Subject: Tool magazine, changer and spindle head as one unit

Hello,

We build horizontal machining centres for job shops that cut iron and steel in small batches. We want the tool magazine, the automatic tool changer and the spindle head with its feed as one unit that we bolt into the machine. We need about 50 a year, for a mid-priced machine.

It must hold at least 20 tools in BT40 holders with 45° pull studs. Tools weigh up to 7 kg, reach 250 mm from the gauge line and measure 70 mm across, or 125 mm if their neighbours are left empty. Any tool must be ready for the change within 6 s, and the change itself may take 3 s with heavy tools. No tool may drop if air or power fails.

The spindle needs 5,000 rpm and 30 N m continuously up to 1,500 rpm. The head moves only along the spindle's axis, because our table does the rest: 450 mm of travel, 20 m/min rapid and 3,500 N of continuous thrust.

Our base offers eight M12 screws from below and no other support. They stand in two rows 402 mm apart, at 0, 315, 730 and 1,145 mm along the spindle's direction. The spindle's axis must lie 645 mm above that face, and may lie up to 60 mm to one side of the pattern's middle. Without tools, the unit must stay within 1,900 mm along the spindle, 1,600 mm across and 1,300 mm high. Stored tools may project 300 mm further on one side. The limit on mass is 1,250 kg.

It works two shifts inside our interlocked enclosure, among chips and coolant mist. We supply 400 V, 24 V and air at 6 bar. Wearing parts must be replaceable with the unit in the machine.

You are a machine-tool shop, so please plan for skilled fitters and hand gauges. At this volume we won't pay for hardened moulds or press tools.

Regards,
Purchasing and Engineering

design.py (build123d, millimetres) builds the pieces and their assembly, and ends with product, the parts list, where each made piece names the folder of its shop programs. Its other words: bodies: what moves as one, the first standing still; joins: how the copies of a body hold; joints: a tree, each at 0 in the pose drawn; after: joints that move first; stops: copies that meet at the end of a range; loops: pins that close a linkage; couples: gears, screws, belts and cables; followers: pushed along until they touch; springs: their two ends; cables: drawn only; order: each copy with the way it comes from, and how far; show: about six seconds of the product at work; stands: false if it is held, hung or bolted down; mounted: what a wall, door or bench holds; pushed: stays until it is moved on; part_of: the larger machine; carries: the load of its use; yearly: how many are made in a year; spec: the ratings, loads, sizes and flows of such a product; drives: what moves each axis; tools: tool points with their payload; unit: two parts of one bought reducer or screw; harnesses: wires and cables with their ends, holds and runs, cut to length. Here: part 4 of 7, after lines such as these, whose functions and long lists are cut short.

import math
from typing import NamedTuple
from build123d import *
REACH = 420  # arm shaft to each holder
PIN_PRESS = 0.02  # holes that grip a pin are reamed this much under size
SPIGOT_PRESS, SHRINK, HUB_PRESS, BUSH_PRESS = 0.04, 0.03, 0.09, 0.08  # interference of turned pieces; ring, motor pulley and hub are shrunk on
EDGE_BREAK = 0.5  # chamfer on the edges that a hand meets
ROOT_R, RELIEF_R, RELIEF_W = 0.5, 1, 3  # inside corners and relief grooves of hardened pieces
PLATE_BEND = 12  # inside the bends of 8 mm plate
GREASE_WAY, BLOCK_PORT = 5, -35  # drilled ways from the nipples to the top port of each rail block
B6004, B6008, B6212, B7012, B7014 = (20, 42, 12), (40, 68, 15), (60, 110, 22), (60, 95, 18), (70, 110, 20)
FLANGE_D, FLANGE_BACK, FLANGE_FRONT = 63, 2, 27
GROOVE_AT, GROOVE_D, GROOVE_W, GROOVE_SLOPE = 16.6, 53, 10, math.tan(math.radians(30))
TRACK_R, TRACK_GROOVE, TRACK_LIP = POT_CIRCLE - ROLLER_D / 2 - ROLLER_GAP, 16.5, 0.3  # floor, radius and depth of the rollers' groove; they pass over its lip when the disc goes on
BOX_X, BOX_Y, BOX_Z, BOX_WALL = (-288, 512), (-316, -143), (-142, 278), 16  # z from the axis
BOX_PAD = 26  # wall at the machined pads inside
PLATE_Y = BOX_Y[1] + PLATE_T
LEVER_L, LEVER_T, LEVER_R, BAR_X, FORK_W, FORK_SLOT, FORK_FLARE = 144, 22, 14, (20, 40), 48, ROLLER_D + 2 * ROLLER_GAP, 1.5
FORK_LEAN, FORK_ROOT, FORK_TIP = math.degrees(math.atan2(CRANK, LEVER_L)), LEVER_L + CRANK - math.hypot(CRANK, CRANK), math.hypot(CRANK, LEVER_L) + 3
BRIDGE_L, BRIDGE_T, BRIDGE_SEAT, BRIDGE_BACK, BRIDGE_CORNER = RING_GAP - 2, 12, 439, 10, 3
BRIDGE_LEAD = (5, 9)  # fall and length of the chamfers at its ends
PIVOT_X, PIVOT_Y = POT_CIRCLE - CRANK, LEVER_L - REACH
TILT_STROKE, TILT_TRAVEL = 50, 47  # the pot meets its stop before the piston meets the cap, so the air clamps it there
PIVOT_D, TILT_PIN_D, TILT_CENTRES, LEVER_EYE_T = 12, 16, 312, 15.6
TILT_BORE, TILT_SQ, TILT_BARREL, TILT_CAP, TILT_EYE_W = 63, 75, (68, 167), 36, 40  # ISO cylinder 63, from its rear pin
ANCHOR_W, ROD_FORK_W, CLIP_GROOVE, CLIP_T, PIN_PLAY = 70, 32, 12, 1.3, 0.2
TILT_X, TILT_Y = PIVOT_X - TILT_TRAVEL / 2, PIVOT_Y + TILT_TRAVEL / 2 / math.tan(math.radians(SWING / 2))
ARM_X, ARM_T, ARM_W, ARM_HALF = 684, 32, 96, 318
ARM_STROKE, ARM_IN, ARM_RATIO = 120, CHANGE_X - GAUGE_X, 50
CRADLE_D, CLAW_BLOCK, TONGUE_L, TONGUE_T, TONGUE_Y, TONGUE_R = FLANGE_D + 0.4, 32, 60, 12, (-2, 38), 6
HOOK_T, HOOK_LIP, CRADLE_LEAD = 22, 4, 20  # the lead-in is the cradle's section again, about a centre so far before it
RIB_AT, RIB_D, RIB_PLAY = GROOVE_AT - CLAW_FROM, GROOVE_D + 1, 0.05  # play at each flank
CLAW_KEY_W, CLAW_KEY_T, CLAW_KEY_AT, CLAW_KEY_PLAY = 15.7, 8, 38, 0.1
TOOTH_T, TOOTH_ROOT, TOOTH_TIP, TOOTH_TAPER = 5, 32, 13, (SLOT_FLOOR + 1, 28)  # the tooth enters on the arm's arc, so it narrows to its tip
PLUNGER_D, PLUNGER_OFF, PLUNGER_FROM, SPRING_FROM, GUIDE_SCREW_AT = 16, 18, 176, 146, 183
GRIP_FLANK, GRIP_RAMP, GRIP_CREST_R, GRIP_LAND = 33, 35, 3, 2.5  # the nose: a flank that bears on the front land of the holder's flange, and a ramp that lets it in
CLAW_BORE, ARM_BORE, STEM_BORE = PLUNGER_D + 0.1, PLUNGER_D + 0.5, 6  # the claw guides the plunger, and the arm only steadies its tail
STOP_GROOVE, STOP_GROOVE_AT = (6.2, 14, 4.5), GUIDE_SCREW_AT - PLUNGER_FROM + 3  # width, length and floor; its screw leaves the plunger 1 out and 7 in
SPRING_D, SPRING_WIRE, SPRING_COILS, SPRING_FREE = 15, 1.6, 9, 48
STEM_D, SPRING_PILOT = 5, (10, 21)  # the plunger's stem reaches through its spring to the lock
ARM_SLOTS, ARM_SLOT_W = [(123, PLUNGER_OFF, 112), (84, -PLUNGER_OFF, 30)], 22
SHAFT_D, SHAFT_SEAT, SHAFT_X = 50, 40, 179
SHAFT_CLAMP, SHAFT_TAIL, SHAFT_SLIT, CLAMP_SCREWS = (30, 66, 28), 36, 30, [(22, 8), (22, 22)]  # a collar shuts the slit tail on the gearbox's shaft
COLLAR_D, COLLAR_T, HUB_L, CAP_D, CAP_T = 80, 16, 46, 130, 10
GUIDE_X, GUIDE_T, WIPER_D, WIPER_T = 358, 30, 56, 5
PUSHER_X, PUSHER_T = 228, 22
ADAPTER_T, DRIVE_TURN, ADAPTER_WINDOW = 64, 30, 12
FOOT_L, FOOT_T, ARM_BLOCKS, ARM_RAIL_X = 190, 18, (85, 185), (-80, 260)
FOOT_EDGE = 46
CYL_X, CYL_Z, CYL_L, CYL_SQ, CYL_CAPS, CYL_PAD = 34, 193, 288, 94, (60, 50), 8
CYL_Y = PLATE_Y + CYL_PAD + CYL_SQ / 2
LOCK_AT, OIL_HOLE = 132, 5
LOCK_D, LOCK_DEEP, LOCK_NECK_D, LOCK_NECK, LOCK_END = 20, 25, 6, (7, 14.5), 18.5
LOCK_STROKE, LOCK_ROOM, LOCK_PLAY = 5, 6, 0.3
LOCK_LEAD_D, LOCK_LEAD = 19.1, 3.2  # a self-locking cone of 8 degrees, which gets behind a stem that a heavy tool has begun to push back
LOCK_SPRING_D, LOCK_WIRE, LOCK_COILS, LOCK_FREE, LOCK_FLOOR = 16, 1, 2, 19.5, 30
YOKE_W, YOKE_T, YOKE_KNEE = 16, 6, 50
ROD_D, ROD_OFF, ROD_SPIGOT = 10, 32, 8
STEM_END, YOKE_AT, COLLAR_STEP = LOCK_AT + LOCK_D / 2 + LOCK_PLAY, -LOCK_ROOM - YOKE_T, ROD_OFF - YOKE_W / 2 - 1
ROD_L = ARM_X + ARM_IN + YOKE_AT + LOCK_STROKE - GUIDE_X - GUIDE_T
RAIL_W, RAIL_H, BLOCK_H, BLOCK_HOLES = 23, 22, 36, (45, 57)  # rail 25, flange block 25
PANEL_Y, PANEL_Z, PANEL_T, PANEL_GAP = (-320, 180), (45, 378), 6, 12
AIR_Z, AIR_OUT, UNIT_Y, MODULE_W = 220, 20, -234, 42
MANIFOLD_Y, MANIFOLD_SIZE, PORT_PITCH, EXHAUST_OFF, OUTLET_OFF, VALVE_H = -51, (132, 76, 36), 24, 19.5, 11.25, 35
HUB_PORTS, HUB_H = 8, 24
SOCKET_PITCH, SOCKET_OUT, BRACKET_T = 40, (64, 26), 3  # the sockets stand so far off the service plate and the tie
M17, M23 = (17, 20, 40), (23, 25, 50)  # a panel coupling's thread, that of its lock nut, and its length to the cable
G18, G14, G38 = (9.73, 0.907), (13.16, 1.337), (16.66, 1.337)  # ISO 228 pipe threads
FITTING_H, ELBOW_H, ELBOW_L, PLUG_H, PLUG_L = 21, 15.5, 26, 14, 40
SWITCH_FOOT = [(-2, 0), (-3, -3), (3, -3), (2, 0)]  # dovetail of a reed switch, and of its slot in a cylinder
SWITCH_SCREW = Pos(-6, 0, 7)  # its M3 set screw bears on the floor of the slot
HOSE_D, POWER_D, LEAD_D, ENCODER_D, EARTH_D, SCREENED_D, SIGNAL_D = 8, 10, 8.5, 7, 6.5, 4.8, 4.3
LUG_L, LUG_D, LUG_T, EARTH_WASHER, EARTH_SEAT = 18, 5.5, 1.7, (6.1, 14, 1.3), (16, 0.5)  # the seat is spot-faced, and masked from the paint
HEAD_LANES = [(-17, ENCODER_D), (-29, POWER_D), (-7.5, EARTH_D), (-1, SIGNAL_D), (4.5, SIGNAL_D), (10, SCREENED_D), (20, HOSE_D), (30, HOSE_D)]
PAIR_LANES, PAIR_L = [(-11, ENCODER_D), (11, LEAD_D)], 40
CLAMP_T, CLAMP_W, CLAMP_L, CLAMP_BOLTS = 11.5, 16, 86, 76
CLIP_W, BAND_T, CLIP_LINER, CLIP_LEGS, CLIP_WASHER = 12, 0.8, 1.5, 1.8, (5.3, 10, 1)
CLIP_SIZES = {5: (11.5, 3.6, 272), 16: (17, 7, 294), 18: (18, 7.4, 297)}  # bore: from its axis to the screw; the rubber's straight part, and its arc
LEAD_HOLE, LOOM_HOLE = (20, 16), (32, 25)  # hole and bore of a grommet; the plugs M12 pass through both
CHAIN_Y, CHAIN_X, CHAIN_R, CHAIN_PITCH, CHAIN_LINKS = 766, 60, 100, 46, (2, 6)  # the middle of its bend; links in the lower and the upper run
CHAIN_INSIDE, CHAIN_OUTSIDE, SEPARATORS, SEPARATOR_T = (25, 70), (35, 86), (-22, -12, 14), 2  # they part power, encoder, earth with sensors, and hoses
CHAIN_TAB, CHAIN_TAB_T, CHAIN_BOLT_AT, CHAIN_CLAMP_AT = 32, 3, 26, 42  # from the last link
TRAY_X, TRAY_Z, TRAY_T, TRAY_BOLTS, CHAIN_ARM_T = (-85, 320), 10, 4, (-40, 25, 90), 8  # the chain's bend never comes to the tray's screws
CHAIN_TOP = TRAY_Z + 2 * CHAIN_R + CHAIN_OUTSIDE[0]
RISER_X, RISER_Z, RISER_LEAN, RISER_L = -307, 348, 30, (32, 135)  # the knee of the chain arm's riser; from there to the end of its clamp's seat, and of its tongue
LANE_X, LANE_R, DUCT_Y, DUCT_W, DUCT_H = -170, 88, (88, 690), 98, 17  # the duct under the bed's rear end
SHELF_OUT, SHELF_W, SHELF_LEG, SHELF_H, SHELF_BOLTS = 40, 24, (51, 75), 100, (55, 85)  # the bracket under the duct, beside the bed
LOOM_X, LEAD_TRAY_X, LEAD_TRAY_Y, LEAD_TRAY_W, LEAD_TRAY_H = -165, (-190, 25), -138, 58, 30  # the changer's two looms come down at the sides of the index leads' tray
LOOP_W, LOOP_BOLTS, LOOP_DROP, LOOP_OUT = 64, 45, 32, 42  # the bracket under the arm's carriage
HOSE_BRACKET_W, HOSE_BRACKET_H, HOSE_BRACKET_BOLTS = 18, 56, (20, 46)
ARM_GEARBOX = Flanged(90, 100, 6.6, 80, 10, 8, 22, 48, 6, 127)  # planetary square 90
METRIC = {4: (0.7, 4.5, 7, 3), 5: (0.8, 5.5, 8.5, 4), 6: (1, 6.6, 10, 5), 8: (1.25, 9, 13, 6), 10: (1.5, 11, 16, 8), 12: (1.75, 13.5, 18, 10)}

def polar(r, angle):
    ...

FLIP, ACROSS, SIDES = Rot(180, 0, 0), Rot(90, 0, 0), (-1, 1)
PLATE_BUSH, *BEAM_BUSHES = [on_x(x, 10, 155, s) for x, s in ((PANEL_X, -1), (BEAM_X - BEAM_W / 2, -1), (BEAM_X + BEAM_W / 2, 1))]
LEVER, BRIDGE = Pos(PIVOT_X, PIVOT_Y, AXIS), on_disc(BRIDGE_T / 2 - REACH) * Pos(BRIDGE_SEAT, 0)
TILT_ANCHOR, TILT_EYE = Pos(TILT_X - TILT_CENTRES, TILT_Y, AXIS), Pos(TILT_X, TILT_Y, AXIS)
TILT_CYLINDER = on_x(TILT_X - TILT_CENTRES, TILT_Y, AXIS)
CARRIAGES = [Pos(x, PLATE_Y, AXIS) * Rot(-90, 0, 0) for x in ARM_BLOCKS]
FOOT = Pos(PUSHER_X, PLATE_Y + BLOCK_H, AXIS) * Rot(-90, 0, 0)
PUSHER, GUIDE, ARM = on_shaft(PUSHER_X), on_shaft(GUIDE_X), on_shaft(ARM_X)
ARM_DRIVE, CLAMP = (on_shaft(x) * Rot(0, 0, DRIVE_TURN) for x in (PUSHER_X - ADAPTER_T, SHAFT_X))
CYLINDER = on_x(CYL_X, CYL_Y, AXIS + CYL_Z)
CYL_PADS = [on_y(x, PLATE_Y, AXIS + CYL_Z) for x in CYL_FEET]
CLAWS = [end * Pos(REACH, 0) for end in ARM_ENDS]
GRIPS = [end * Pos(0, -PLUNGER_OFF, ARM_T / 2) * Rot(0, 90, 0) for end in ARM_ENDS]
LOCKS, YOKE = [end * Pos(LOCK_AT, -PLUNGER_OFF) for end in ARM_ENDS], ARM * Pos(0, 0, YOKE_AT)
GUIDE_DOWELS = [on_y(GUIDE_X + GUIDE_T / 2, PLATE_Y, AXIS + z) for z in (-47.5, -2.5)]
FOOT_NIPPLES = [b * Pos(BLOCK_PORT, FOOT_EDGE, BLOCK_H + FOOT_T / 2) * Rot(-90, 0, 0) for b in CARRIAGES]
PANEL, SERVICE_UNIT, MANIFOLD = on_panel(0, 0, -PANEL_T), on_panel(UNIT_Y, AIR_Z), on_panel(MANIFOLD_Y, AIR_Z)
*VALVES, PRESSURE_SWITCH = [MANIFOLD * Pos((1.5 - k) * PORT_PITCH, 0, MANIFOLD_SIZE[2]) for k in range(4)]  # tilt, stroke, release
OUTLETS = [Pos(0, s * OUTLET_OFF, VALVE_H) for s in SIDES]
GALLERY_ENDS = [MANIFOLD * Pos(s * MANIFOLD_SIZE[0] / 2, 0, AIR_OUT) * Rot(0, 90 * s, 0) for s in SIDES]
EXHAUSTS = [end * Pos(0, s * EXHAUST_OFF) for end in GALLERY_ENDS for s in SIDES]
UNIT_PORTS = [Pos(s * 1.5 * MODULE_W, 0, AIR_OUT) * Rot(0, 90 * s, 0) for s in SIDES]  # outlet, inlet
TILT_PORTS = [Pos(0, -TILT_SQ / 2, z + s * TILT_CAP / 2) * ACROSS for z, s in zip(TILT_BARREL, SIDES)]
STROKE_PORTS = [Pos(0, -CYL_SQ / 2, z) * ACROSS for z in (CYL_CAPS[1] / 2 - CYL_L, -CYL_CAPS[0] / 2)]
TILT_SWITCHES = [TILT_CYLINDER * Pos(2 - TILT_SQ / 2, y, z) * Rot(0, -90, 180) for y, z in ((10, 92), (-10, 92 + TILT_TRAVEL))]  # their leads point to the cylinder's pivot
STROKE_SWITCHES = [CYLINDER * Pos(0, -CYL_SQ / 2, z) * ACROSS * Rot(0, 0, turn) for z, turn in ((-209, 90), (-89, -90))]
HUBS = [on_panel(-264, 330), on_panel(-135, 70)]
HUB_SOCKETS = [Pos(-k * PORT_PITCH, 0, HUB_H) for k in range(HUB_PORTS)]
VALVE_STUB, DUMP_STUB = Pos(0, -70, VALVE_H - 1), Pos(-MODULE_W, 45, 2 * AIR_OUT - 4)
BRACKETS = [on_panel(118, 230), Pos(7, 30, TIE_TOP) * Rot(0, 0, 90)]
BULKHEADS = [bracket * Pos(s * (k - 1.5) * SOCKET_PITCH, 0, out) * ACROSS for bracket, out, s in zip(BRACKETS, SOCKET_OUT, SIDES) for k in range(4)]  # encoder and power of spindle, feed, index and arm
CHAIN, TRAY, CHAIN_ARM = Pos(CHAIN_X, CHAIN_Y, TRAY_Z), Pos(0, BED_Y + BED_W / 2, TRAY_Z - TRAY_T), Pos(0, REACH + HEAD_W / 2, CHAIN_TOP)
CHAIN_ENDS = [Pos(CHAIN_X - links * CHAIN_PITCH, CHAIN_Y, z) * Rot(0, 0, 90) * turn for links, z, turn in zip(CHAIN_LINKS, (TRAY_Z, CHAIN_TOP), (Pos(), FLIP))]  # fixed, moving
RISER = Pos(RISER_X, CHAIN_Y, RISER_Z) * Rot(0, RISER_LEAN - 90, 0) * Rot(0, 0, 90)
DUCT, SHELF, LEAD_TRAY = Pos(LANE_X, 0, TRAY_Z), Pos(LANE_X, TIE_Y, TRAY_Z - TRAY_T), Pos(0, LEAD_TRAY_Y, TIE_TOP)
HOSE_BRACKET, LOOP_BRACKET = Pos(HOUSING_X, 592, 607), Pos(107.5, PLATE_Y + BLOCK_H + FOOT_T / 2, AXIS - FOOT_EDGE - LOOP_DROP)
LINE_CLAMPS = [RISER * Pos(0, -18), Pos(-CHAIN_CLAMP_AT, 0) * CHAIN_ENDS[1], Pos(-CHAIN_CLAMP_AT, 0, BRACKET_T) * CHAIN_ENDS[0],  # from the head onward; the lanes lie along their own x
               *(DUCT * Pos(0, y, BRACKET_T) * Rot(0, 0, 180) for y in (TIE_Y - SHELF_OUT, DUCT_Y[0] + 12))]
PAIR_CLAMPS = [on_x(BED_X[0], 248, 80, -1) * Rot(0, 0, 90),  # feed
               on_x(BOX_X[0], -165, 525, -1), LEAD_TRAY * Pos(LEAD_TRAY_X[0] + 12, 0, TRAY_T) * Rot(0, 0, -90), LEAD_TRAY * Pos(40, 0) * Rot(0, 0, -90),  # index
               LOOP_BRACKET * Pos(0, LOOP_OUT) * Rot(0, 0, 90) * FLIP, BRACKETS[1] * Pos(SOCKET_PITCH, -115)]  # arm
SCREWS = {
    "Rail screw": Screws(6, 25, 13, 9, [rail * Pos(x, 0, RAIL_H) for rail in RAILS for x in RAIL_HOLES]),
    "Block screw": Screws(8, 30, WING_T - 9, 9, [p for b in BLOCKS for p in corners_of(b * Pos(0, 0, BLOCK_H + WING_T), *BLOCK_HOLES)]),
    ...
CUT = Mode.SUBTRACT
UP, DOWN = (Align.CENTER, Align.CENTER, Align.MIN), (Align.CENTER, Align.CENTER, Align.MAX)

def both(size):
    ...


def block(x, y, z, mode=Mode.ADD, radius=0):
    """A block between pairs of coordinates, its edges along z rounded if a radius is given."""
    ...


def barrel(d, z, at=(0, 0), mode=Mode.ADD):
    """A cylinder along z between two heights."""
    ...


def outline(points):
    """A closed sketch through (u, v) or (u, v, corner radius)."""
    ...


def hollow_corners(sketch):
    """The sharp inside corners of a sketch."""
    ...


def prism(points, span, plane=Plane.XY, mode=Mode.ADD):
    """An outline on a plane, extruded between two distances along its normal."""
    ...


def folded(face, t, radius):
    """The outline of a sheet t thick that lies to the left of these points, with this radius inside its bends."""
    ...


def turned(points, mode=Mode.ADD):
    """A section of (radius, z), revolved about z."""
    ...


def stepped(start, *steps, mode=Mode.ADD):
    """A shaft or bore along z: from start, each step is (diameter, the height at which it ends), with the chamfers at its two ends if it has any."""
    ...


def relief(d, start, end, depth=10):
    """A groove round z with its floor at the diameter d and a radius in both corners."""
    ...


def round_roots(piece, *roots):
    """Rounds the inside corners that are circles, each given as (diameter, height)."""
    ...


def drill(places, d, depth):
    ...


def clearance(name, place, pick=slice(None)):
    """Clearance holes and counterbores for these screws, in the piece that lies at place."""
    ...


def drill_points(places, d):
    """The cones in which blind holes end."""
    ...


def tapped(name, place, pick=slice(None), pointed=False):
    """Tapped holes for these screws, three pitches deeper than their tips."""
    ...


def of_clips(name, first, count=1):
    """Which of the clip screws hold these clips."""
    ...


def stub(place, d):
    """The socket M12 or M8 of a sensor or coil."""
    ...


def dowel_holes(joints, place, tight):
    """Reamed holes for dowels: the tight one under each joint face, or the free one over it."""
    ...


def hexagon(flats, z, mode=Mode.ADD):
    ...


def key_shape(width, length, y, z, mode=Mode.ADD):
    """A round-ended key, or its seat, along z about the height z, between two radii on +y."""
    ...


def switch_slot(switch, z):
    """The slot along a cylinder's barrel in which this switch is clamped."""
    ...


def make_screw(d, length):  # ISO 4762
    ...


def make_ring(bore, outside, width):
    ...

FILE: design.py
def make_detent_body():  # ball plunger M16 x 33
    with BuildPart() as body:
        barrel(16, (-33, 0))
        barrel(10.1, (-11, 0), mode=CUT)
        with BuildSketch(Plane.XY.offset(-33)):
            RegularPolygon(4, 6, major_radius=False)
        extrude(amount=6, mode=CUT)
    return body.part


# ---------------------------------------------------------------- tilt unit
def make_tilt_lever():
    side, tip, seat, toe = FORK_W / 2, FORK_ROOT - FORK_TIP, BRIDGE_SEAT - PIVOT_X, -LEVER_L - BRIDGE_T / 2
    eye, fork = (TILT_X - PIVOT_X, TILT_Y - PIVOT_Y), Rot(0, 0, FORK_LEAN) * Pos(0, -FORK_ROOT)
    flank = [(FORK_SLOT / 2 + out, s * (LEVER_T / 2 - FORK_FLARE + out)) for s, out in ((-1, FORK_FLARE), (-1, 0), (1, 0), (1, FORK_FLARE))]
    with BuildPart() as lever:
        with BuildSketch() as plan:
            Circle(LEVER_R)
            add(outline([(0, LEVER_R), (0, -LEVER_R), (BAR_X[0], -LEVER_R, 6), (BAR_X[0], -110), (BAR_X[1], -110), (BAR_X[1], LEVER_R, 26)]))
            add(outline([(seat, toe), (BAR_X[1], toe), (BAR_X[1], -104), (seat + 8, -104), (seat, -128)]))  # seat of the bridge
            with Locations(fork):
                Circle(side)
                add(outline([(-side, 0), (-side, tip + 10), (5 - side, tip), (side - 5, tip), (side, tip + 10), (side, 0)]))
            fillet(hollow_corners(plan.sketch).filter_by(lambda corner: corner.Y > toe + 1), 6)
        extrude(amount=LEVER_T / 2, both=True)
        with BuildSketch() as middle:  # inner arm
            add(plan.sketch)
            SlotCenterPoint((eye[0] / 2, eye[1] / 2), eye, 2 * LEVER_R)
            fillet(hollow_corners(middle.sketch).filter_by(lambda corner: corner.Y > toe + 1), 6)
        extrude(amount=LEVER_EYE_T / 2, both=True)
        prism(flank + [(-u, v) for u, v in flank[::-1]], (0, 1 - tip), Plane(fork * ACROSS), CUT)  # the slot is flared for the roller that comes in from above or below
        revolve(fork * ACROSS * outline([(0, -LEVER_T / 2), *flank, (0, LEVER_T / 2)]), Axis(fork), 180, mode=CUT)
        for at, pin in (((0, 0), PIVOT_D), (eye, TILT_PIN_D)):
            barrel(pin + 2, both(LEVER_T), at, CUT)
        tapped("Bridge screw", LEVER)
    return lever.part


def make_ring_bridge():  # it rides on the fork and fills the track's gap while the pot is stored; the cylinder's rod end sets it flush
    rim, end, (fall, lead) = TRACK_R - BRIDGE_SEAT, BRIDGE_L / 2, BRIDGE_LEAD
    with BuildPart() as bridge:
        barrel(2 * TRACK_R, (0, BRIDGE_T), (-BRIDGE_SEAT, 0))
        block((-BRIDGE_BACK, 2 * rim), both(BRIDGE_L), (0, BRIDGE_T), Mode.INTERSECT)
        block((0, 2 * rim), both(LEVER_T + 2 * BRIDGE_CORNER), (0, BRIDGE_T), CUT, BRIDGE_CORNER)
        for s in SIDES:
            prism([(rim - fall, s * end), (rim, s * end), (rim, s * (end - lead))], (0, BRIDGE_T), mode=CUT)
        clearance("Bridge screw", BRIDGE)
    return bridge.part


def make_lever_bracket():
    pad = BOX_Y[0] + BOX_PAD - PIVOT_Y
    with BuildPart() as bracket:
        block((-76, 14), (pad, 14), both(50))
        block((-23, 14), (pad, 14), both(LEVER_T + 0.2), CUT)
        barrel(PIVOT_D - PIN_PRESS, both(50), mode=CUT)
        clearance("Lever bracket screw", LEVER)
    return bracket.part


def make_cylinder_anchor():  # ISO clevis 63
    pad = BOX_Y[0] + BOX_PAD - TILT_Y
    with BuildPart() as anchor:
        prism([(-17, pad), (60, pad), (60, pad + 16), (28, pad + 16, 11), (16, 16, 12), (-17, 16, 12)], both(ANCHOR_W))
        block(both(60), (-22, 17), both(TILT_EYE_W), CUT)
        barrel(TILT_PIN_D, both(ANCHOR_W), mode=CUT)
        drill([Rot(-90, 0, 0)], 15, -pad - 16)  # down to the rear screw's head
        clearance("Anchor screw", TILT_ANCHOR)
    return anchor.part


def make_tilt_cylinder():  # ISO cylinder 63 with its rear eye; with 3 of its stroke left it holds the tilted pot with 25 N m, against 14 from the grip or the detents
    rear, front = TILT_BARREL[0] - TILT_CAP, TILT_BARREL[1] + TILT_CAP
    with BuildPart() as cylinder:
        for z in zip(TILT_BARREL, (rear, front)):
            block(both(TILT_SQ), both(TILT_SQ), z, radius=5)
        drill(TILT_PORTS, G38[0], 12.5)
        block(both(TILT_SQ - 4), both(TILT_SQ - 4), TILT_BARREL, radius=6)
        for switch in TILT_SWITCHES:
            switch_slot(TILT_CYLINDER.inverse() * switch, TILT_BARREL)
        barrel(45, (front, front + 28))
        prism([(-16, rear), (-16, -16, 15), (16, -16, 15), (16, rear)], both(TILT_EYE_W - 0.3), Plane.XZ)
        drill([Pos(0, -TILT_EYE_W / 2) * ACROSS], TILT_PIN_D + 0.05, TILT_EYE_W)
        stepped(TILT_BARREL[0], (TILT_BORE, TILT_BARREL[1]), (20.2, front + 28), mode=CUT)
    return cylinder.part


def make_tilt_rod():  # with its fork end M16 x 1.5
    root, end = TILT_CENTRES - 4 * TILT_PIN_D, TILT_CENTRES + 19
    with BuildPart() as rod:
        stepped(TILT_BARREL[0], (TILT_BORE - 0.2, TILT_BARREL[1] - TILT_STROKE), (20, root))
        block(both(ROD_FORK_W), both(ROD_FORK_W), (root, end))
        block(both(ROD_FORK_W), both(TILT_PIN_D), (TILT_CENTRES - 2 * TILT_PIN_D, end), CUT)
        drill([Pos(0, -ROD_FORK_W / 2, TILT_CENTRES) * ACROSS], TILT_PIN_D, ROD_FORK_W)
    return rod.part


# ---------------------------------------------------------------- arm drive and arm
def make_stroke_cylinder():  # bore 80, tie rods on a square of 72, tapped in the caps' sides
    front, rear = -CYL_CAPS[0], CYL_CAPS[1] - CYL_L
    with BuildPart() as cylinder:
        for z in ((front, 0), (-CYL_L, rear)):
            block(both(CYL_SQ), both(CYL_SQ), z, radius=5)
        drill(STROKE_PORTS, G38[0], 12.5)
        barrel(86, (rear, front))
        block(both(10), (-CYL_SQ / 2, -40), (rear, front))  # rail for the switches
        switch_slot(CYLINDER.inverse() * STROKE_SWITCHES[0], (rear, front))
        with Locations((0, 0, rear)):
            with GridLocations(72, 72, 2, 2):
                Cylinder(5, front - rear, align=UP)
        stepped(0, (45, 6), (34, 12))
        stepped(rear, (80, front), (25.2, 12), mode=CUT)
        tapped("Cylinder screw", CYLINDER)
    return cylinder.part


def make_stroke_rod():  # rod thread M20 x 1.5
    with BuildPart() as rod:
        stepped(CYL_CAPS[1] - CYL_L - ARM_IN, (79.8, -CYL_CAPS[0] - ARM_STROKE - ARM_IN), (25, PUSHER_X - 16 - CYL_X), (20, PUSHER_X + PUSHER_T + 16 - CYL_X))
    return rod.part


def make_cylinder_pad():
    with BuildPart() as pad:
        block(both(50), both(140), (0, CYL_PAD), radius=3)
        clearance("Cylinder screw", CYL_PADS[0], slice(2))
    return pad.part


def make_pusher_plate():
    back, top = PLATE_Y + 26, CYL_Z + 43
    with BuildPart() as plate:
        prism([(back, -58, 5), (57, -58, 12), (57, 58, 12), (-3, 58, 8), (-3, top, 8), (back, top, 5)], (0, PUSHER_T))
        stepped(0, (B6008[1], 3 + B6008[2], 0.5, 0), (60, PUSHER_T), mode=CUT)  # housing seat 6008
        barrel(21, (0, PUSHER_T), (CYL_Y, CYL_Z), CUT)
        clearance("Pusher screw", PUSHER)
        tapped("Adapter screw", PUSHER)
    return plate.part


def make_carriage_foot():  # flange block 25 table
    nipples = [FOOT.inverse() * nipple for nipple in FOOT_NIPPLES]
    with BuildPart() as foot:
        prism([(0, -86), (0, 58), (-30, 58, 8), (-45, FOOT_EDGE, 12), (-FOOT_L, FOOT_EDGE, 6), (-FOOT_L, -FOOT_EDGE, 6), (-40, -86, 8)], (0, FOOT_T))
        clearance("Foot screw", FOOT)
        tapped("Pusher screw", FOOT)
        tapped("Loop bracket screw", FOOT)
        drill(nipples, 6, 9)  # M6
        drill(nipples, GREASE_WAY, FOOT_EDGE + 3)
        drill_points([nipple * Pos(0, 0, -FOOT_EDGE - 3) for nipple in nipples], GREASE_WAY)
        drill([FOOT.inverse() * b * Pos(BLOCK_PORT, 0, BLOCK_H) * FLIP for b in CARRIAGES], GREASE_WAY - 1, FOOT_T / 2)
    return foot.part


def make_gearbox_adapter():  # planetary square 90 mount; its spigot is fitted at assembly to nip the shaft's bearing
    tail, ((off, first), (_, second)) = SHAFT_X + ADAPTER_T - PUSHER_X, CLAMP_SCREWS
    with BuildPart() as adapter:
        stepped(0, (114, ADAPTER_T, 0.5, 0.5), (B6008[1] - 0.04, ADAPTER_T + 3, 0, 0.5))
        stepped(0, (ARM_GEARBOX.spigot, ARM_GEARBOX.spigot_h + 0.5, 0.5, 0), (SHAFT_CLAMP[1] + 4, tail + SHAFT_TAIL), (61, ADAPTER_T + 3), mode=CUT)
        with BuildSketch(Plane.XZ):  # window for the key of the shaft clamp's screws
            with Locations((off, tail + (first + second) / 2)):
                SlotCenterToCenter(second - first, ADAPTER_WINDOW, rotation=90)
        extrude(amount=-57, mode=CUT)
        clearance("Adapter screw", ARM_DRIVE)
        tapped("Arm gearbox screw", ARM_DRIVE)
    return adapter.part


def make_shaft_guide():
    with BuildPart() as guide:
        prism([(PLATE_Y, 34), (PLATE_Y, -85), (PLATE_Y + 40, -85), polar(34, -60), (0, 34)], (0, GUIDE_T))
        barrel(68, (0, GUIDE_T))
        stepped(0, (SHAFT_D + 5, GUIDE_T - WIPER_T), (WIPER_D, GUIDE_T, 0, 0.5), mode=CUT)
        tapped("Guide screw", GUIDE)
        dowel_holes(GUIDE_DOWELS, GUIDE, tight=False)
    return guide.part


def make_shaft_wiper():
    lip, case = SHAFT_D / 2 - 0.1, WIPER_D / 2 + 0.02
    with BuildPart() as wiper:
        turned([(lip + 1, 0), (case, 0), (case, WIPER_T - 0.2), (case - 1, WIPER_T - 0.2), (case - 1, 2), (lip + 0.6, WIPER_T - 0.2), (lip, WIPER_T - 0.2), (lip + 1, 1.5)])
    return wiper.part


def make_arm_shaft():
    shoulder, end = ARM_X - COLLAR_T - SHAFT_X, ARM_X + ARM_T + HUB_L - 2 - SHAFT_X
    with BuildPart() as shaft:
        stepped(0, (SHAFT_CLAMP[0], SHAFT_TAIL, 0.5, 0), (B6008[0], PUSHER_X + 3 + B6008[2] - SHAFT_X, 1, 0), (45, GUIDE_X - ARM_STROKE - ARM_IN - SHAFT_X - 2),
                (SHAFT_D - 0.04, shoulder, 1.5, 0.5), (SHAFT_SEAT - 0.02, end, 0, 1))
        stepped(0, (ARM_GEARBOX.shaft + 0.02, SHAFT_TAIL, 0.5, 0), mode=CUT)
        key_shape(ARM_GEARBOX.key, 2 * SHAFT_SLIT + ARM_GEARBOX.key, both(SHAFT_D), 0, CUT)  # the slit also takes the gearbox's key
        key_shape(12, 50, (SHAFT_SEAT / 2 - 5, SHAFT_SEAT), shoulder + COLLAR_T + 26, CUT)  # keyed shaft 40
        barrel(12, (end - 30, end), mode=CUT)
    return shaft.part


def make_shaft_clamp():
    bore, outside, width = SHAFT_CLAMP
    with BuildPart() as collar:
        stepped(1, (outside, 1 + width, 0.3, 0.3))
        barrel(bore, (0, 1 + width), mode=CUT)
        block((0, outside), both(2), (0, 1 + width), CUT)
        for d, turn in ((13.2, FLIP), (SCREWS["Shaft clamp screw"].d, Pos())):
            drill([CLAMP.inverse() * seat * turn for seat in SCREWS["Shaft clamp screw"].places], d, outside)
        clearance("Shaft clamp screw", CLAMP)
    return collar.part


def make_arm_collar():
    with BuildPart() as collar:
        barrel(COLLAR_D, (0, COLLAR_T))
        stepped(0, (SHAFT_SEAT, COLLAR_T, 1, 0), mode=CUT)
        block(both(COLLAR_D), (-COLLAR_D / 2, -COLLAR_STEP), (COLLAR_T + YOKE_AT, COLLAR_T), CUT)  # the lock's yoke rests on this step
        barrel(ROD_D + 0.2, (0, COLLAR_T), (0, -ROD_OFF), CUT)
    return collar.part


def arm_bore(length):  # keyed hub 40
    barrel(SHAFT_SEAT, (0, length), mode=CUT)
    block(both(12), (0, SHAFT_SEAT / 2 + 3.3), (0, length), CUT)


def claw_seat_mouth():
    """The chamfers that clear the roots of the claw's tongue."""
    low, high = TONGUE_Y
    return [(ARM_HALF, low - TONGUE_R), (ARM_HALF - 2 * TONGUE_R, low + TONGUE_R), (ARM_HALF - 2 * TONGUE_R, high - TONGUE_R), (ARM_HALF, high + TONGUE_R)]


def make_arm():
    with BuildPart() as arm:
        block(both(2 * ARM_HALF), both(ARM_W), (0, ARM_T))
        arm_bore(ARM_T)
        for s in SIDES:
            with BuildSketch():
                for x, y, length in ARM_SLOTS:
                    with Locations((s * x, s * y)):
                        SlotOverall(length, ARM_SLOT_W)
            extrude(amount=ARM_T, mode=CUT)
            block((s * (ARM_HALF - TONGUE_L - 0.5), s * (ARM_HALF + 20)), [s * y for y in TONGUE_Y], (0, TONGUE_T), CUT, 6)  # seat of the claw
            prism([(s * x, s * y) for x, y in claw_seat_mouth()], (0, TONGUE_T), mode=CUT)
        for d, depth in ((LOCK_D, LOCK_DEEP), (LOCK_SPRING_D + 1, LOCK_FLOOR), (OIL_HOLE, ARM_T)):
            drill([ARM.inverse() * lock * FLIP for lock in LOCKS], d, depth)
        for d, end in ((ARM_BORE, SPRING_FROM), (STEM_BORE, LOCK_AT)):
            drill([ARM.inverse() * grip * Pos(0, 0, ARM_HALF) for grip in GRIPS], d, ARM_HALF - end)
        guides = [ARM.inverse() * p for p in SCREWS["Plunger screw"].places]
        drill(guides, 24, SCREWS["Plunger screw"].sink)
        drill(guides, 6, ARM_W / 2 - PLUNGER_OFF)
        tapped("Claw screw", ARM)
    return arm.part


def make_arm_hub():
    with BuildPart() as hub:
        barrel(ARM_W - 2, (0, HUB_L))
        arm_bore(HUB_L)
    return hub.part


def make_arm_cap():
    with BuildPart() as cap:
        barrel(CAP_D, (0, CAP_T))
        chamfer(cap.edges().filter_by(GeomType.CIRCLE), 1)
        barrel(13, (0, CAP_T), mode=CUT)
    return cap.part


def cradle_circles():
    """The cradle and its lead-in, which meet at the cradle's ends, each as (y of its centre, diameter)."""
    return [(0, CRADLE_D), (-CRADLE_LEAD, round(math.hypot(CRADLE_D, 2 * CRADLE_LEAD), 1))]


def rib_half(d):
    """Half the width of the claw's rib at a diameter."""
    return GROOVE_W / 2 - RIB_PLAY + (d - FLANGE_D) / 2 * GROOVE_SLOPE

def make_claw():  # BT40 (MAS 403) V flange: the cradle takes the flange, and its rib of 60 degrees lies in half of the groove
    root, half = ARM_HALF - REACH, ARM_W / 2
    face, low, high = root + CLAW_BLOCK, TONGUE_Y[0] + 0.02, TONGUE_Y[1] - 0.02
    with BuildPart() as claw:
        barrel(ARM_W, (0, ARM_T))
        block(both(ARM_W), (-half, -HOOK_LIP), (0, ARM_T), CUT)
        prism([(root, half), (root, -half), (face - 8, -half), (face, 12 - half), (face, -HOOK_LIP, 5.5), (0, -HOOK_LIP), (0, half)], (0, ARM_T))
        block((face, half), both(ARM_W), (HOOK_T, ARM_T), CUT)
        for y, d in cradle_circles():
            rib = [((d - CRADLE_D + at) / 2, RIB_AT + s * rib_half(at)) for s, at in ((-1, CRADLE_D), (-1, RIB_D), (1, RIB_D), (1, CRADLE_D))]
            revolve(Plane.XZ.offset(-y) * outline([(0, 0), (d / 2, 0), *rib, (d / 2, HOOK_T), (0, HOOK_T)]), Axis((0, y, 0), (0, 0, 1)), mode=CUT)
        with BuildSketch():  # seat of the key
            SlotCenterPoint((0, RIB_D / 2), (0, CLAW_KEY_AT), CLAW_KEY_W)
        extrude(amount=CLAW_KEY_T, mode=CUT)
        prism([(root + 1, -half), (root + 1, half), (root, half), (root, high, TONGUE_R), (root - TONGUE_L, high, 7), (root - TONGUE_L, low, 7), (root, low, TONGUE_R), (root, -half)],
              (0, TONGUE_T))
        drill([Pos(face, -PLUNGER_OFF, ARM_T / 2) * Rot(0, 90, 0)], CLAW_BORE, CLAW_BLOCK)
        clearance("Claw screw", CLAWS[0], slice(2))
        tapped("Claw key screw", CLAWS[0], slice(1))
    return claw.part


def make_claw_key():  # its tooth lies in a drive slot of the BT40 holder, short of the slot's round end
    width = CLAW_KEY_W - CLAW_KEY_PLAY
    flank = [(TOOTH_TIP / 2, TOOTH_TAPER[0]), (width / 2, TOOTH_TAPER[1]), (width / 2, CLAW_KEY_AT)]
    with BuildPart() as key:
        prism(flank + [(-x, y) for x, y in flank[::-1]], (0, CLAW_KEY_T))
        barrel(width, (0, CLAW_KEY_T), (0, CLAW_KEY_AT))
        prism([(0, TOOTH_T), (TOOTH_ROOT, TOOTH_T, ROOT_R), (TOOTH_ROOT, CLAW_KEY_T), (0, CLAW_KEY_T)], both(CLAW_KEY_W), Plane.YZ, CUT)
        clearance("Claw key screw", CLAWS[0], slice(1))
        round_roots(key, (SCREWS["Claw key screw"].counterbore(), SCREWS["Claw key screw"].sink))
    return key.part


def make_grip_spring():  # 55 N as fitted and 74 N over the flange: the arm grips both holders with 60 N m and leaves them with 70
    return make_ring(SPRING_D - 2 * SPRING_WIRE, SPRING_D, PLUNGER_FROM - SPRING_FROM)


def plunger_nose():
    """The ramp, crest and flank of a grip plunger, as (y, z)."""
    crest = Vector(PLUNGER_OFF, REACH - PLUNGER_FROM) - polar(FLANGE_D / 2, 90 - GRIP_FLANK) - polar(GRIP_LAND, -GRIP_FLANK)
    ramp, flank = crest - polar(PLUNGER_D, GRIP_RAMP), crest + polar(PLUNGER_D, -GRIP_FLANK)
    return [(ramp.X, ramp.Y), (crest.X, crest.Y, GRIP_CREST_R), (flank.X, flank.Y)]


def make_grip_plunger():
    nose, (wide, long, floor) = plunger_nose(), STOP_GROOVE
    with BuildPart() as plunger:
        barrel(PLUNGER_D - 0.04, (0, REACH - PLUNGER_FROM))
        prism([(nose[0][0], 0), *nose, (nose[-1][0], 0)], both(PLUNGER_D + 2), Plane.YZ, Mode.INTERSECT)
        stepped(STEM_END - PLUNGER_FROM, (STEM_D, -SPRING_PILOT[1], 0.3, 0), (SPRING_PILOT[0], 0, 1, 0))
        round_roots(plunger, (STEM_D, -SPRING_PILOT[1]), (SPRING_PILOT[0], 0))
        key_shape(wide, long, (-PLUNGER_D, -floor), STOP_GROOVE_AT, CUT)
        fillet(plunger.edges().filter_by(Plane.XZ).filter_by_position(Axis.Y, -floor - 0.01, 0.01 - floor), ROOT_R)
    return plunger.part


def make_lock_plunger():
    with BuildPart() as plunger:
        stepped(-LOCK_ROOM, (LOCK_D - 0.06, LOCK_END, 0.5, 0.5))
        relief(LOCK_NECK_D, *LOCK_NECK)
        turned([(LOCK_LEAD_D / 2, LOCK_NECK[1]), (LOCK_D / 2, LOCK_NECK[1]), (LOCK_D / 2, LOCK_NECK[1] + LOCK_LEAD)], CUT)
        tapped("Yoke screw", LOCKS[0], slice(1), pointed=True)
    return plunger.part


def make_lock_spring():  # 12 N locked and 20 N open
    return make_ring(LOCK_SPRING_D - 2 * LOCK_WIRE, LOCK_SPRING_D, LOCK_FLOOR - LOCK_END)


def make_lock_yoke():  # it passes under the shaft from one lock plunger to the other
    spine = [Vector(-LOCK_AT, PLUNGER_OFF), Vector(-YOKE_KNEE, -ROD_OFF), Vector(YOKE_KNEE, -ROD_OFF), Vector(LOCK_AT, -PLUNGER_OFF)]
    with BuildPart() as yoke:
        with BuildSketch():
            for start, end in zip(spine, spine[1:]):
                SlotCenterPoint((start + end) / 2, end, YOKE_W)
        extrude(amount=YOKE_T)
        barrel(ROD_SPIGOT, (0, YOKE_T), (0, -ROD_OFF), CUT)
        clearance("Yoke screw", YOKE)
    return yoke.part


def make_lock_rod():  # its tip slides round the guide's face while the arm swings in and parks
    with BuildPart() as rod:
        stepped(-ROD_L, (ROD_D, 0, 1, 0), (ROD_SPIGOT + SPIGOT_PRESS, YOKE_T, 0, 0.5))
    return rod.part


# ---------------------------------------------------------------- air and electric gear
def make_service_plate():
    with BuildPart() as plate:
        block([-y for y in PANEL_Y], PANEL_Z, (0, PANEL_T), radius=10)
        chamfer(plate.edges().filter_by(Plane.XY), EDGE_BREAK)
        clearance("Panel screw", PANEL)
        for name in ("Service unit screw", "Manifold screw", "Signal box screw", "Main earth screw"):
            tapped(name, PANEL)
        tapped("Bracket screw", PANEL, slice(2))
        tapped("Earth screw", PANEL, slice(3))
        drill([PANEL.inverse() * PLATE_BUSH], LEAD_HOLE[0], PANEL_T)
    return plate.part


def make_plate_spacer():
    return make_ring(10, 20, PANEL_GAP)


def make_service_unit():
    with BuildPart() as unit:
        for k in (-1, 0, 1):  # dump valve, filter regulator, shut-off valve
            block([k * MODULE_W + x for x in both(MODULE_W)], both(40), (0, 2 * AIR_OUT), radius=3)
        block(both(60), both(68), (0, 3), radius=4)
        block((-MODULE_W - 11, 11 - MODULE_W), (20, 58), (6, 2 * AIR_OUT - 4))  # coil
        stub(DUMP_STUB, 12)
        barrel(34, (2 * AIR_OUT, 2 * AIR_OUT + 16))  # gauge
        barrel(30, (2 * AIR_OUT + 15, 2 * AIR_OUT + 16), mode=CUT)
        for x, d, start, end in ((0, 32, -82, -20), (0, 10, -92, -82), (0, 28, 20, 68), (MODULE_W, 26, 20, 42)):  # bowl, its drain, the regulator's and the valve's knob
            with Locations(Pos(x, end, AIR_OUT) * ACROSS):
                Cylinder(d / 2, end - start, align=UP)
        drill(UNIT_PORTS, G14[0], 12.5)  # G1/4 port
        drill(UNIT_PORTS, 8, 1.5 * MODULE_W)
        clearance("Service unit screw", SERVICE_UNIT)
    return unit.part


def make_valve_manifold():
    long, high, thick = MANIFOLD_SIZE
    supply, exhausts = ([MANIFOLD.inverse() * p for p in ends] for ends in ([*GALLERY_ENDS, PRESSURE_SWITCH], EXHAUSTS))
    with BuildPart() as manifold:
        block(both(long), both(high), (0, thick))
        drill(supply[:1], 11.8, long)
        drill(exhausts, 8.8, (long - PORT_PITCH) / 2 + 5)  # the release valve has exhausts of its own, so that its blast can't move the pot or the arm
        drill(supply[2:], 11.8, thick - AIR_OUT - 2)
        drill(supply[:2], G14[0], 11.5)
        drill(supply[2:], G14[0], 9.5)
        drill(exhausts, G18[0], 8.5)
        drill([MANIFOLD.inverse() * valve * Pos(0, k * EXHAUST_OFF) for valve in VALVES for k in (-1, 0, 1)], 8, thick - AIR_OUT)
        tapped("Valve screw", MANIFOLD)
        clearance("Manifold screw", MANIFOLD)
    return manifold.part


def make_valve():  # its ports to the manifold have their own seals
    with BuildPart() as valve:
        block(both(22), both(67), (0, VALVE_H), radius=1)
        block(both(21), (-84, -33.5), (3, VALVE_H - 1))  # pilots and coils
        stub(VALVE_STUB, 12)
        drill([Pos(0, -41, VALVE_H - 1)], 6, 1.5)  # hand override
        drill(OUTLETS, G14[0], 10)
        drill([Pos(0, k * EXHAUST_OFF) * FLIP for k in (-1, 0, 1)], 8, 10)
        clearance("Valve screw", VALVES[0], slice(2))
    return valve.part


def make_air_fitting():  # G1/4 male, push-in 8
    with BuildPart() as fitting:
        stepped(-7, (G14[0], 0), (13.8, FITTING_H - 2.5), (11, FITTING_H - 1), (13.8, FITTING_H))
        hexagon(16, (0, 5.5))
        stepped(-7, (6, FITTING_H - 18.5), (HOSE_D, FITTING_H), mode=CUT)
    return fitting.part


def make_throttle(thread):  # swivelling elbow with a one-way throttle, push-in 8
    mouth = Pos(ELBOW_L, 0, ELBOW_H) * Rot(0, 90, 0)
    with BuildPart() as throttle:
        stepped(-7, (thread[0], 0), (18, 25), (5, 30), (11, 36))
        hexagon(round(thread[0]) + 4, (0, 5.5))
        with Locations(mouth):
            Cylinder(7.5, ELBOW_L, align=DOWN)
        barrel(6.5, (-7, ELBOW_H + 4), mode=CUT)
        drill([mouth], HOSE_D, 17)
        drill([mouth], 6, ELBOW_L)
    return throttle.part


def make_silencer():  # G1/8 male
    with BuildPart() as silencer:
        turned([(0, -6), (G18[0] / 2, -6), (G18[0] / 2, 0), (5.5, 0), (4, 20), (0, 20)])
        hexagon(12, (0, 4))
        barrel(5.5, (-6, 17), mode=CUT)
    return silencer.part


def make_gallery_plug():  # DIN 908, G1/4 male
    with BuildPart() as plug:
        stepped(-7, (G14[0], 0), (18, 3))
        hexagon(6, (-3, 3), CUT)
    return plug.part


def make_pressure_switch():  # G1/4 male
    with BuildPart() as switch:
        stepped(-7, (G14[0], 0), (19, PLUG_L, 0, 2))
        hexagon(19.5, (0, 12))
        stub(Pos(0, 0, PLUG_L), 12)
        barrel(3, (-7, 4), mode=CUT)
    return switch.part


def make_cylinder_switch():
    with BuildPart() as switch:
        block(both(28), both(8), (0, 8), radius=2)
        prism(SWITCH_FOOT, both(24), Plane.YZ)
        barrel(3, (-3, 8), (SWITCH_SCREW.position.X, 0), CUT)
    return switch.part


def make_signal_box():  # M12 female ports
    with BuildPart() as box:
        block((-HUB_PORTS * PORT_PITCH - 2, 54), both(32), (0, HUB_H), radius=6)
        barrel(23, (HUB_H, HUB_H + 16), (27, 0))  # M23 socket for the machine's trunk cable
        barrel(19, (HUB_H + 4, HUB_H + 16), (27, 0), CUT)
        drill(HUB_SOCKETS, 12, 9)
        clearance("Signal box screw", HUBS[0], slice(2))
    return box.part


def make_signal_plug():  # M12 male
    with BuildPart() as plug:
        stepped(-7, (12, 0), (14.5, 11), (11, PLUG_L - 10), (7, PLUG_L))
        barrel(8.2, (-7, 0), mode=CUT)
    return plug.part


def make_port_cap():  # M12 male
    with BuildPart() as cap:
        stepped(-7, (12, 0), (14.5, 6))
    return cap.part


def make_motor_plug():  # angled, on a socket M17 x 1
    with BuildPart() as plug:
        stepped(-8, (22, 2), (20, PLUG_H + 11, 0, 2))
        with Locations(Pos(0, 0, PLUG_H) * Rot(0, 90, 0)):
            Cylinder(8.5, PLUG_L, align=UP)
        barrel(17, (-8, 0), mode=CUT)
    return plug.part


def make_bulkhead_socket(d, thread, length):  # the machine's lead plugs into its threaded end
    with BuildPart() as socket:
        stepped(-22, (d, -12), (thread, 0), (thread + 5, 3), (thread, length - 12), (d, length, 0, 2))
        barrel(d - 3, (-22, -10), mode=CUT)
        with Locations((0, 0, -10)):
            with PolarLocations(d / 4, 6):
                Cylinder(0.5, 8, align=DOWN)
    return socket.part


def make_connector_bracket(k):
    with BuildPart() as bracket:
        prism(folded([(0, SOCKET_OUT[k] + 20), (0, 0), (32, 0)], BRACKET_T, BRACKET_T), both(4 * SOCKET_PITCH), Plane.YZ)
        for socket in BULKHEADS[4 * k:4 * k + 4]:
            drill([BRACKETS[k].inverse() * socket], (M23 if socket is BULKHEADS[1] else M17)[1] + 0.4, BRACKET_T)
        clearance("Bracket screw", BRACKETS[0], slice(2))
    return bracket.part


def make_earth_lug():  # ring terminal for M6, its barrel along x
    mouth = Pos(LUG_L, 0, LUG_D / 2) * Rot(0, 90, 0)
    with BuildPart() as lug:
        barrel(10, (0, LUG_T))
        block((-0.1, 5.1), both(10), (0, LUG_T))
        barrel(6.4, (0, LUG_T), mode=CUT)
        for x, wide, high, corner in ((5, 10, LUG_T, 0.2 * LUG_T), (LUG_L - 8, LUG_D, LUG_D, LUG_D / 2 - 0.02)):  # the flat palm opens into the tube
            with BuildSketch(Plane.YZ.offset(x)):
                RectangleRounded(wide, high, corner, align=(Align.CENTER, Align.MIN))
        loft()
        with Locations(mouth):
            Cylinder(LUG_D / 2, 8, align=DOWN)
        drill([mouth], 3.8, 8)
        drill([Pos(LUG_L - 6.7, 0, LUG_D)], 1.6, LUG_D / 2)
    return lug.part


def make_grommet(hole, bore, wall):
    with BuildPart() as grommet:
        stepped(-wall - 2, (hole + 2, -wall, 1.5, 0), (hole + 0.3, 0), (hole + 5, 2))
        barrel(bore, (-wall - 2, 2), mode=CUT)
    return grommet.part


def make_clip_band(d):  # P-clip, closed; what it holds runs along y
    r, knee, leg, screw = d / 2 + CLIP_LINER + BAND_T / 2, CLIP_LINER + BAND_T / 2, CLIP_LEGS - BAND_T / 2, CLIP_SIZES[d][0]
    fall, end = math.degrees(math.asin((r + BAND_T / 2 - leg - knee) / (r + knee))), screw + CLIP_W / 2
    heel = polar(r + knee, fall)[0]
    with BuildPart() as band:
        with BuildLine(Plane.XZ) as path:
            Line((end, BAND_T / 2), (0, BAND_T / 2))
            CenterArc((0, r + BAND_T / 2), r, -90, -270 - fall)
            CenterArc((heel, leg + knee), knee, 180 - fall, 90 + fall)
            Line((heel, leg), (end, leg))
        with BuildSketch(Plane((end, 0, BAND_T / 2), x_dir=(0, 1, 0), z_dir=(-1, 0, 0))):
            Rectangle(CLIP_W, BAND_T)
        sweep(path=path.line)
        barrel(CLIP_WASHER[0], (0, CLIP_LEGS), (screw, 0), CUT)
        fillet(band.edges().filter_by(Axis.Z).group_by(Axis.X)[-1], 0.4 * CLIP_W)
    return band.part


def make_clip_liner(d):
    _, straight, arc = CLIP_SIZES[d]
    with BuildPart() as liner:
        with BuildSketch(Plane.YZ) as channel:  # it grips the band's edges
            with Locations((0, CLIP_LINER / 2)):
                Rectangle(CLIP_W + 2.4, CLIP_LINER + 2 * BAND_T)
            with Locations((0, BAND_T / 2)):
                Rectangle(CLIP_W + 0.1, BAND_T + 0.1, mode=CUT)
            with Locations((0, -0.5)):
                Rectangle(CLIP_W - 4, 1.2, mode=CUT)
        extrude(amount=straight)
        revolve(channel.sketch, Axis((0, 0, d / 2 + CLIP_LINER + BAND_T), (0, 1, 0)), arc)
        split(bisect_by=Plane.XY)  # the screw presses its lips flat
    return liner.part


def clamp_half(span, lanes):
    """Two like halves make a clamp; their grooves are 0.2 under the lines' size."""
    block(span, both(CLAMP_W), (0, CLAMP_T))
    for x, d in lanes:
        drill([Pos(x, -CLAMP_W / 2, CLAMP_T) * ACROSS], d - 0.2, CLAMP_W)


def make_line_clamp():
    with BuildPart() as half:
        clamp_half(both(CLAMP_L), HEAD_LANES)
        clearance("Line clamp screw", LINE_CLAMPS[0], slice(2))
    return half.part


def make_pair_clamp():
    with BuildPart() as half:
        clamp_half(both(PAIR_L), PAIR_LANES)
        clearance("Pair clamp screw", PAIR_CLAMPS[0], slice(1))
    return half.part


def make_chain_bracket():
    with BuildPart() as bracket:
        block((-CHAIN_TAB, 0), both(CHAIN_OUTSIDE[1]), (0, CHAIN_TAB_T))
        drill([Pos(-CHAIN_BOLT_AT, s * CLAMP_BOLTS / 2, CHAIN_TAB_T) for s in SIDES], METRIC[4][1], CHAIN_TAB_T)
    return bracket.part


def make_drag_chain():  # with its moving end's bracket; the cross bars snap open, so the lines are laid in with their plugs on
    top, middle = CHAIN_TOP - TRAY_Z, (CHAIN_TOP - TRAY_Z) / 2
    runs = list(zip(CHAIN_LINKS, SIDES))
    bend, bracket = round(math.pi * CHAIN_R / CHAIN_PITCH), make_chain_bracket()
    with BuildPart() as chain:
        for (high, wide), mode in ((CHAIN_OUTSIDE, Mode.ADD), (CHAIN_INSIDE, CUT)):
            with BuildSketch(Plane.XZ.shift_origin((0, 0, middle))):
                Circle(CHAIN_R + high / 2)
                Circle(CHAIN_R - high / 2, mode=CUT)
                Rectangle(top, top, align=(Align.MAX, Align.CENTER), mode=CUT)
                for links, s in runs:
                    with Locations((0, s * CHAIN_R)):
                        Rectangle(links * CHAIN_PITCH, high, align=(Align.MAX, Align.CENTER))
            extrude(amount=wide / 2, both=True, mode=mode)
        with Locations(*[Pos(-(k + 0.5) * CHAIN_PITCH, 0, middle + s * CHAIN_R) for links, s in runs for k in range(links)],
                       *[Pos(0, 0, middle) * Rot(0, 180 * (k + 0.5) / bend, 0) * Pos(0, 0, CHAIN_R) for k in range(bend)]):
            Box(CHAIN_PITCH / 2, CHAIN_INSIDE[1], CHAIN_PITCH, mode=CUT)  # windows between the cross bars
            with GridLocations(1, CHAIN_OUTSIDE[1], 1, 2):  # joints of the links
                Box(1.5, 3, CHAIN_PITCH, mode=CUT)
        with Locations(*[Pos(-k * CHAIN_PITCH, 0, middle + s * CHAIN_R) for links, s in runs for k in range(1, links, 2)],
                       *[Pos(0, 0, middle) * Rot(0, 180 * k / bend, 0) * Pos(0, 0, CHAIN_R) for k in range(1, bend, 2)]):
            with Locations(*[(0, y) for y in SEPARATORS]):  # between every second pair of cross bars
                Box(CHAIN_PITCH / 3, SEPARATOR_T, CHAIN_INSIDE[0] + 2)
        add(Pos(-CHAIN_LINKS[1] * CHAIN_PITCH, 0, top - CHAIN_TAB_T) * bracket)
    return chain.part


def make_chain_tray():
    with BuildPart() as tray:
        prism(folded([(0, 78), (0, 0), (CHAIN_Y + CLAMP_L / 2 - TRAY.position.Y, 0)], TRAY_T, TRAY_T), TRAY_X, Plane.YZ)
        clearance("Tray screw", TRAY)
        tapped("Chain screw", TRAY, slice(2))
        tapped("Line clamp screw", TRAY, slice(4, 6))
    return tray.part


def make_line_duct():  # open at the top, so the lines are laid in with the bed anchored; the screws of two clamps hold it on the chain tray and the line bracket
    side, flat, end = DUCT_W / 2, CLAMP_L / 2, LINE_CLAMPS[2].position.X + CLAMP_W / 2 - LANE_X
    with BuildPart() as duct:
        prism(folded([(-side, DUCT_H), (-side, 0), (side, 0), (side, DUCT_H)], BRACKET_T, BRACKET_T), [-y for y in DUCT_Y], Plane.XZ)
        prism([(-flat, DUCT_Y[1]), (flat, DUCT_Y[1]), (flat, CHAIN_Y - flat, 30), (end, CHAIN_Y - flat), (end, CHAIN_Y + flat), (-flat, CHAIN_Y + flat, 110)], (0, BRACKET_T))
        drill([DUCT.inverse() * p for p in SCREWS["Line clamp screw"].places[4:8]], METRIC[4][1], 2 * CLAMP_T + BRACKET_T)
        tapped("Line clamp screw", DUCT, slice(8, 10))
    return duct.part


def make_line_bracket():  # it holds the duct and its clamp beside the bed's wall, where a key reaches the screws from above
    near, far, tip = SHELF_W / 2 - SHELF_OUT, -SHELF_W / 2 - SHELF_OUT, -CLAMP_L / 2 - 2
    with BuildPart() as bracket:
        prism(folded([(far, 0), (0, 0), (0, SHELF_H)], TRAY_T, TRAY_T), SHELF_LEG, Plane.YZ)
        prism([(SHELF_LEG[0], far), (tip, far, 3), (tip, near, 3), (SHELF_LEG[0] - 10, near), (SHELF_LEG[0], near + 10)], (0, TRAY_T))
        clearance("Line bracket screw", SHELF)
        tapped("Line clamp screw", SHELF, slice(6, 8))
    return bracket.part


def make_chain_arm():  # carries the chain's moving end, and leads its lines round and up toward the head
    t, lane, knee = CHAIN_ARM_T, CHAIN_Y - CHAIN_ARM.position.Y, RISER_Z - CHAIN_TOP
    side, cheek, root, (seat, tongue) = CLAMP_L / 2 + 2, (-54, 30), CHAIN_ENDS[1].position.X, RISER_L
    near, far, (rise, lean) = lane - side, lane + side, polar(seat, RISER_LEAN)
    with BuildPart() as arm:
        prism(folded([(0, 163), (0, 0), (30, 0)], t, PLATE_BEND), cheek, Plane.YZ)
        prism([(cheek[0], 30), (cheek[1], 30), (cheek[1], 50, 10), (-130, far, 10), (root, far), (root, near), (-140, near, 10), (cheek[0], 40, 10)], (0, t))
        prism(folded([(RISER_X + lean, knee + rise), (RISER_X, knee), (RISER_X, 0), (root, 0)], t, PLATE_BEND), (-near, -far), Plane.XZ)
        prism([(side, -seat), (0, -tongue, 8), (-38, -tongue, 8), (-12, -seat)], (-t, 0), Plane(CHAIN_ARM.inverse() * RISER))
        clearance("Chain arm screw", CHAIN_ARM)
        for name, pick in (("Chain screw", slice(2, 4)), ("Line clamp screw", slice(4)), ("Clip screw", of_clips("Head clip", 1))):  # tapped right through
            drill([CHAIN_ARM.inverse() * p for p in SCREWS[name].places[pick]], SCREWS[name].d, SCREWS[name].grip + t)
    return arm.part


def make_hose_bracket():  # holds the head's loom before the release cylinder, and stays on when the release plate comes off
    side = HOSE_BRACKET_W / 2
    with BuildPart() as bracket:
        prism(folded([(-12, 0), (0, 0), (0, HOSE_BRACKET_H)], BRACKET_T, BRACKET_T), both(HOSE_BRACKET_W), Plane.XZ)
        prism([(-12, -side), (-12, 72, 20), (-72, 56, 5), (-72, 38, 5), (-32, 38, 10), (-32, -side, 10)], (0, BRACKET_T))
        clearance("Hose bracket screw", HOSE_BRACKET)
        tapped("Clip screw", HOSE_BRACKET, of_clips("Head clip", 0))
    return bracket.part


def make_lead_tray():  # carries the index motor's leads on to the tie, and holds the changer's two looms over their valves and ports
    side = LEAD_TRAY_W / 2
    with BuildPart() as tray:
        prism(folded([(-side, LEAD_TRAY_H), (-side, 0), (side, 0), (side, LEAD_TRAY_H)], TRAY_T, TRAY_T), LEAD_TRAY_X, Plane.YZ)
        clearance("Lead tray screw", LEAD_TRAY)
        tapped("Pair clamp screw", LEAD_TRAY, slice(2, 3))
        tapped("Clip screw", LEAD_TRAY, of_clips("Loom clip", 2, 2))
    return tray.part


def make_loop_bracket():  # holds the moving end of the arm motor's loop, so that the stroke never works on the plugs
    with BuildPart() as bracket:
        prism(folded([(-10, LOOP_DROP - TRAY_T), (11, LOOP_DROP - TRAY_T), (11, 0), (LOOP_OUT + PAIR_L / 2, 0)], TRAY_T, TRAY_T), both(LOOP_W), Plane.YZ)
        clearance("Loop bracket screw", LOOP_BRACKET)
        tapped("Pair clamp screw", LOOP_BRACKET, slice(4, 5))
    return bracket.part


def fitted(name):
    screw = make_screw(SCREWS[name].d, SCREWS[name].length)
    return [seat * screw for seat in SCREWS[name].seats()]


def each(places, piece, lift=0):
    return [place * Pos(0, 0, lift) * piece for place in places]
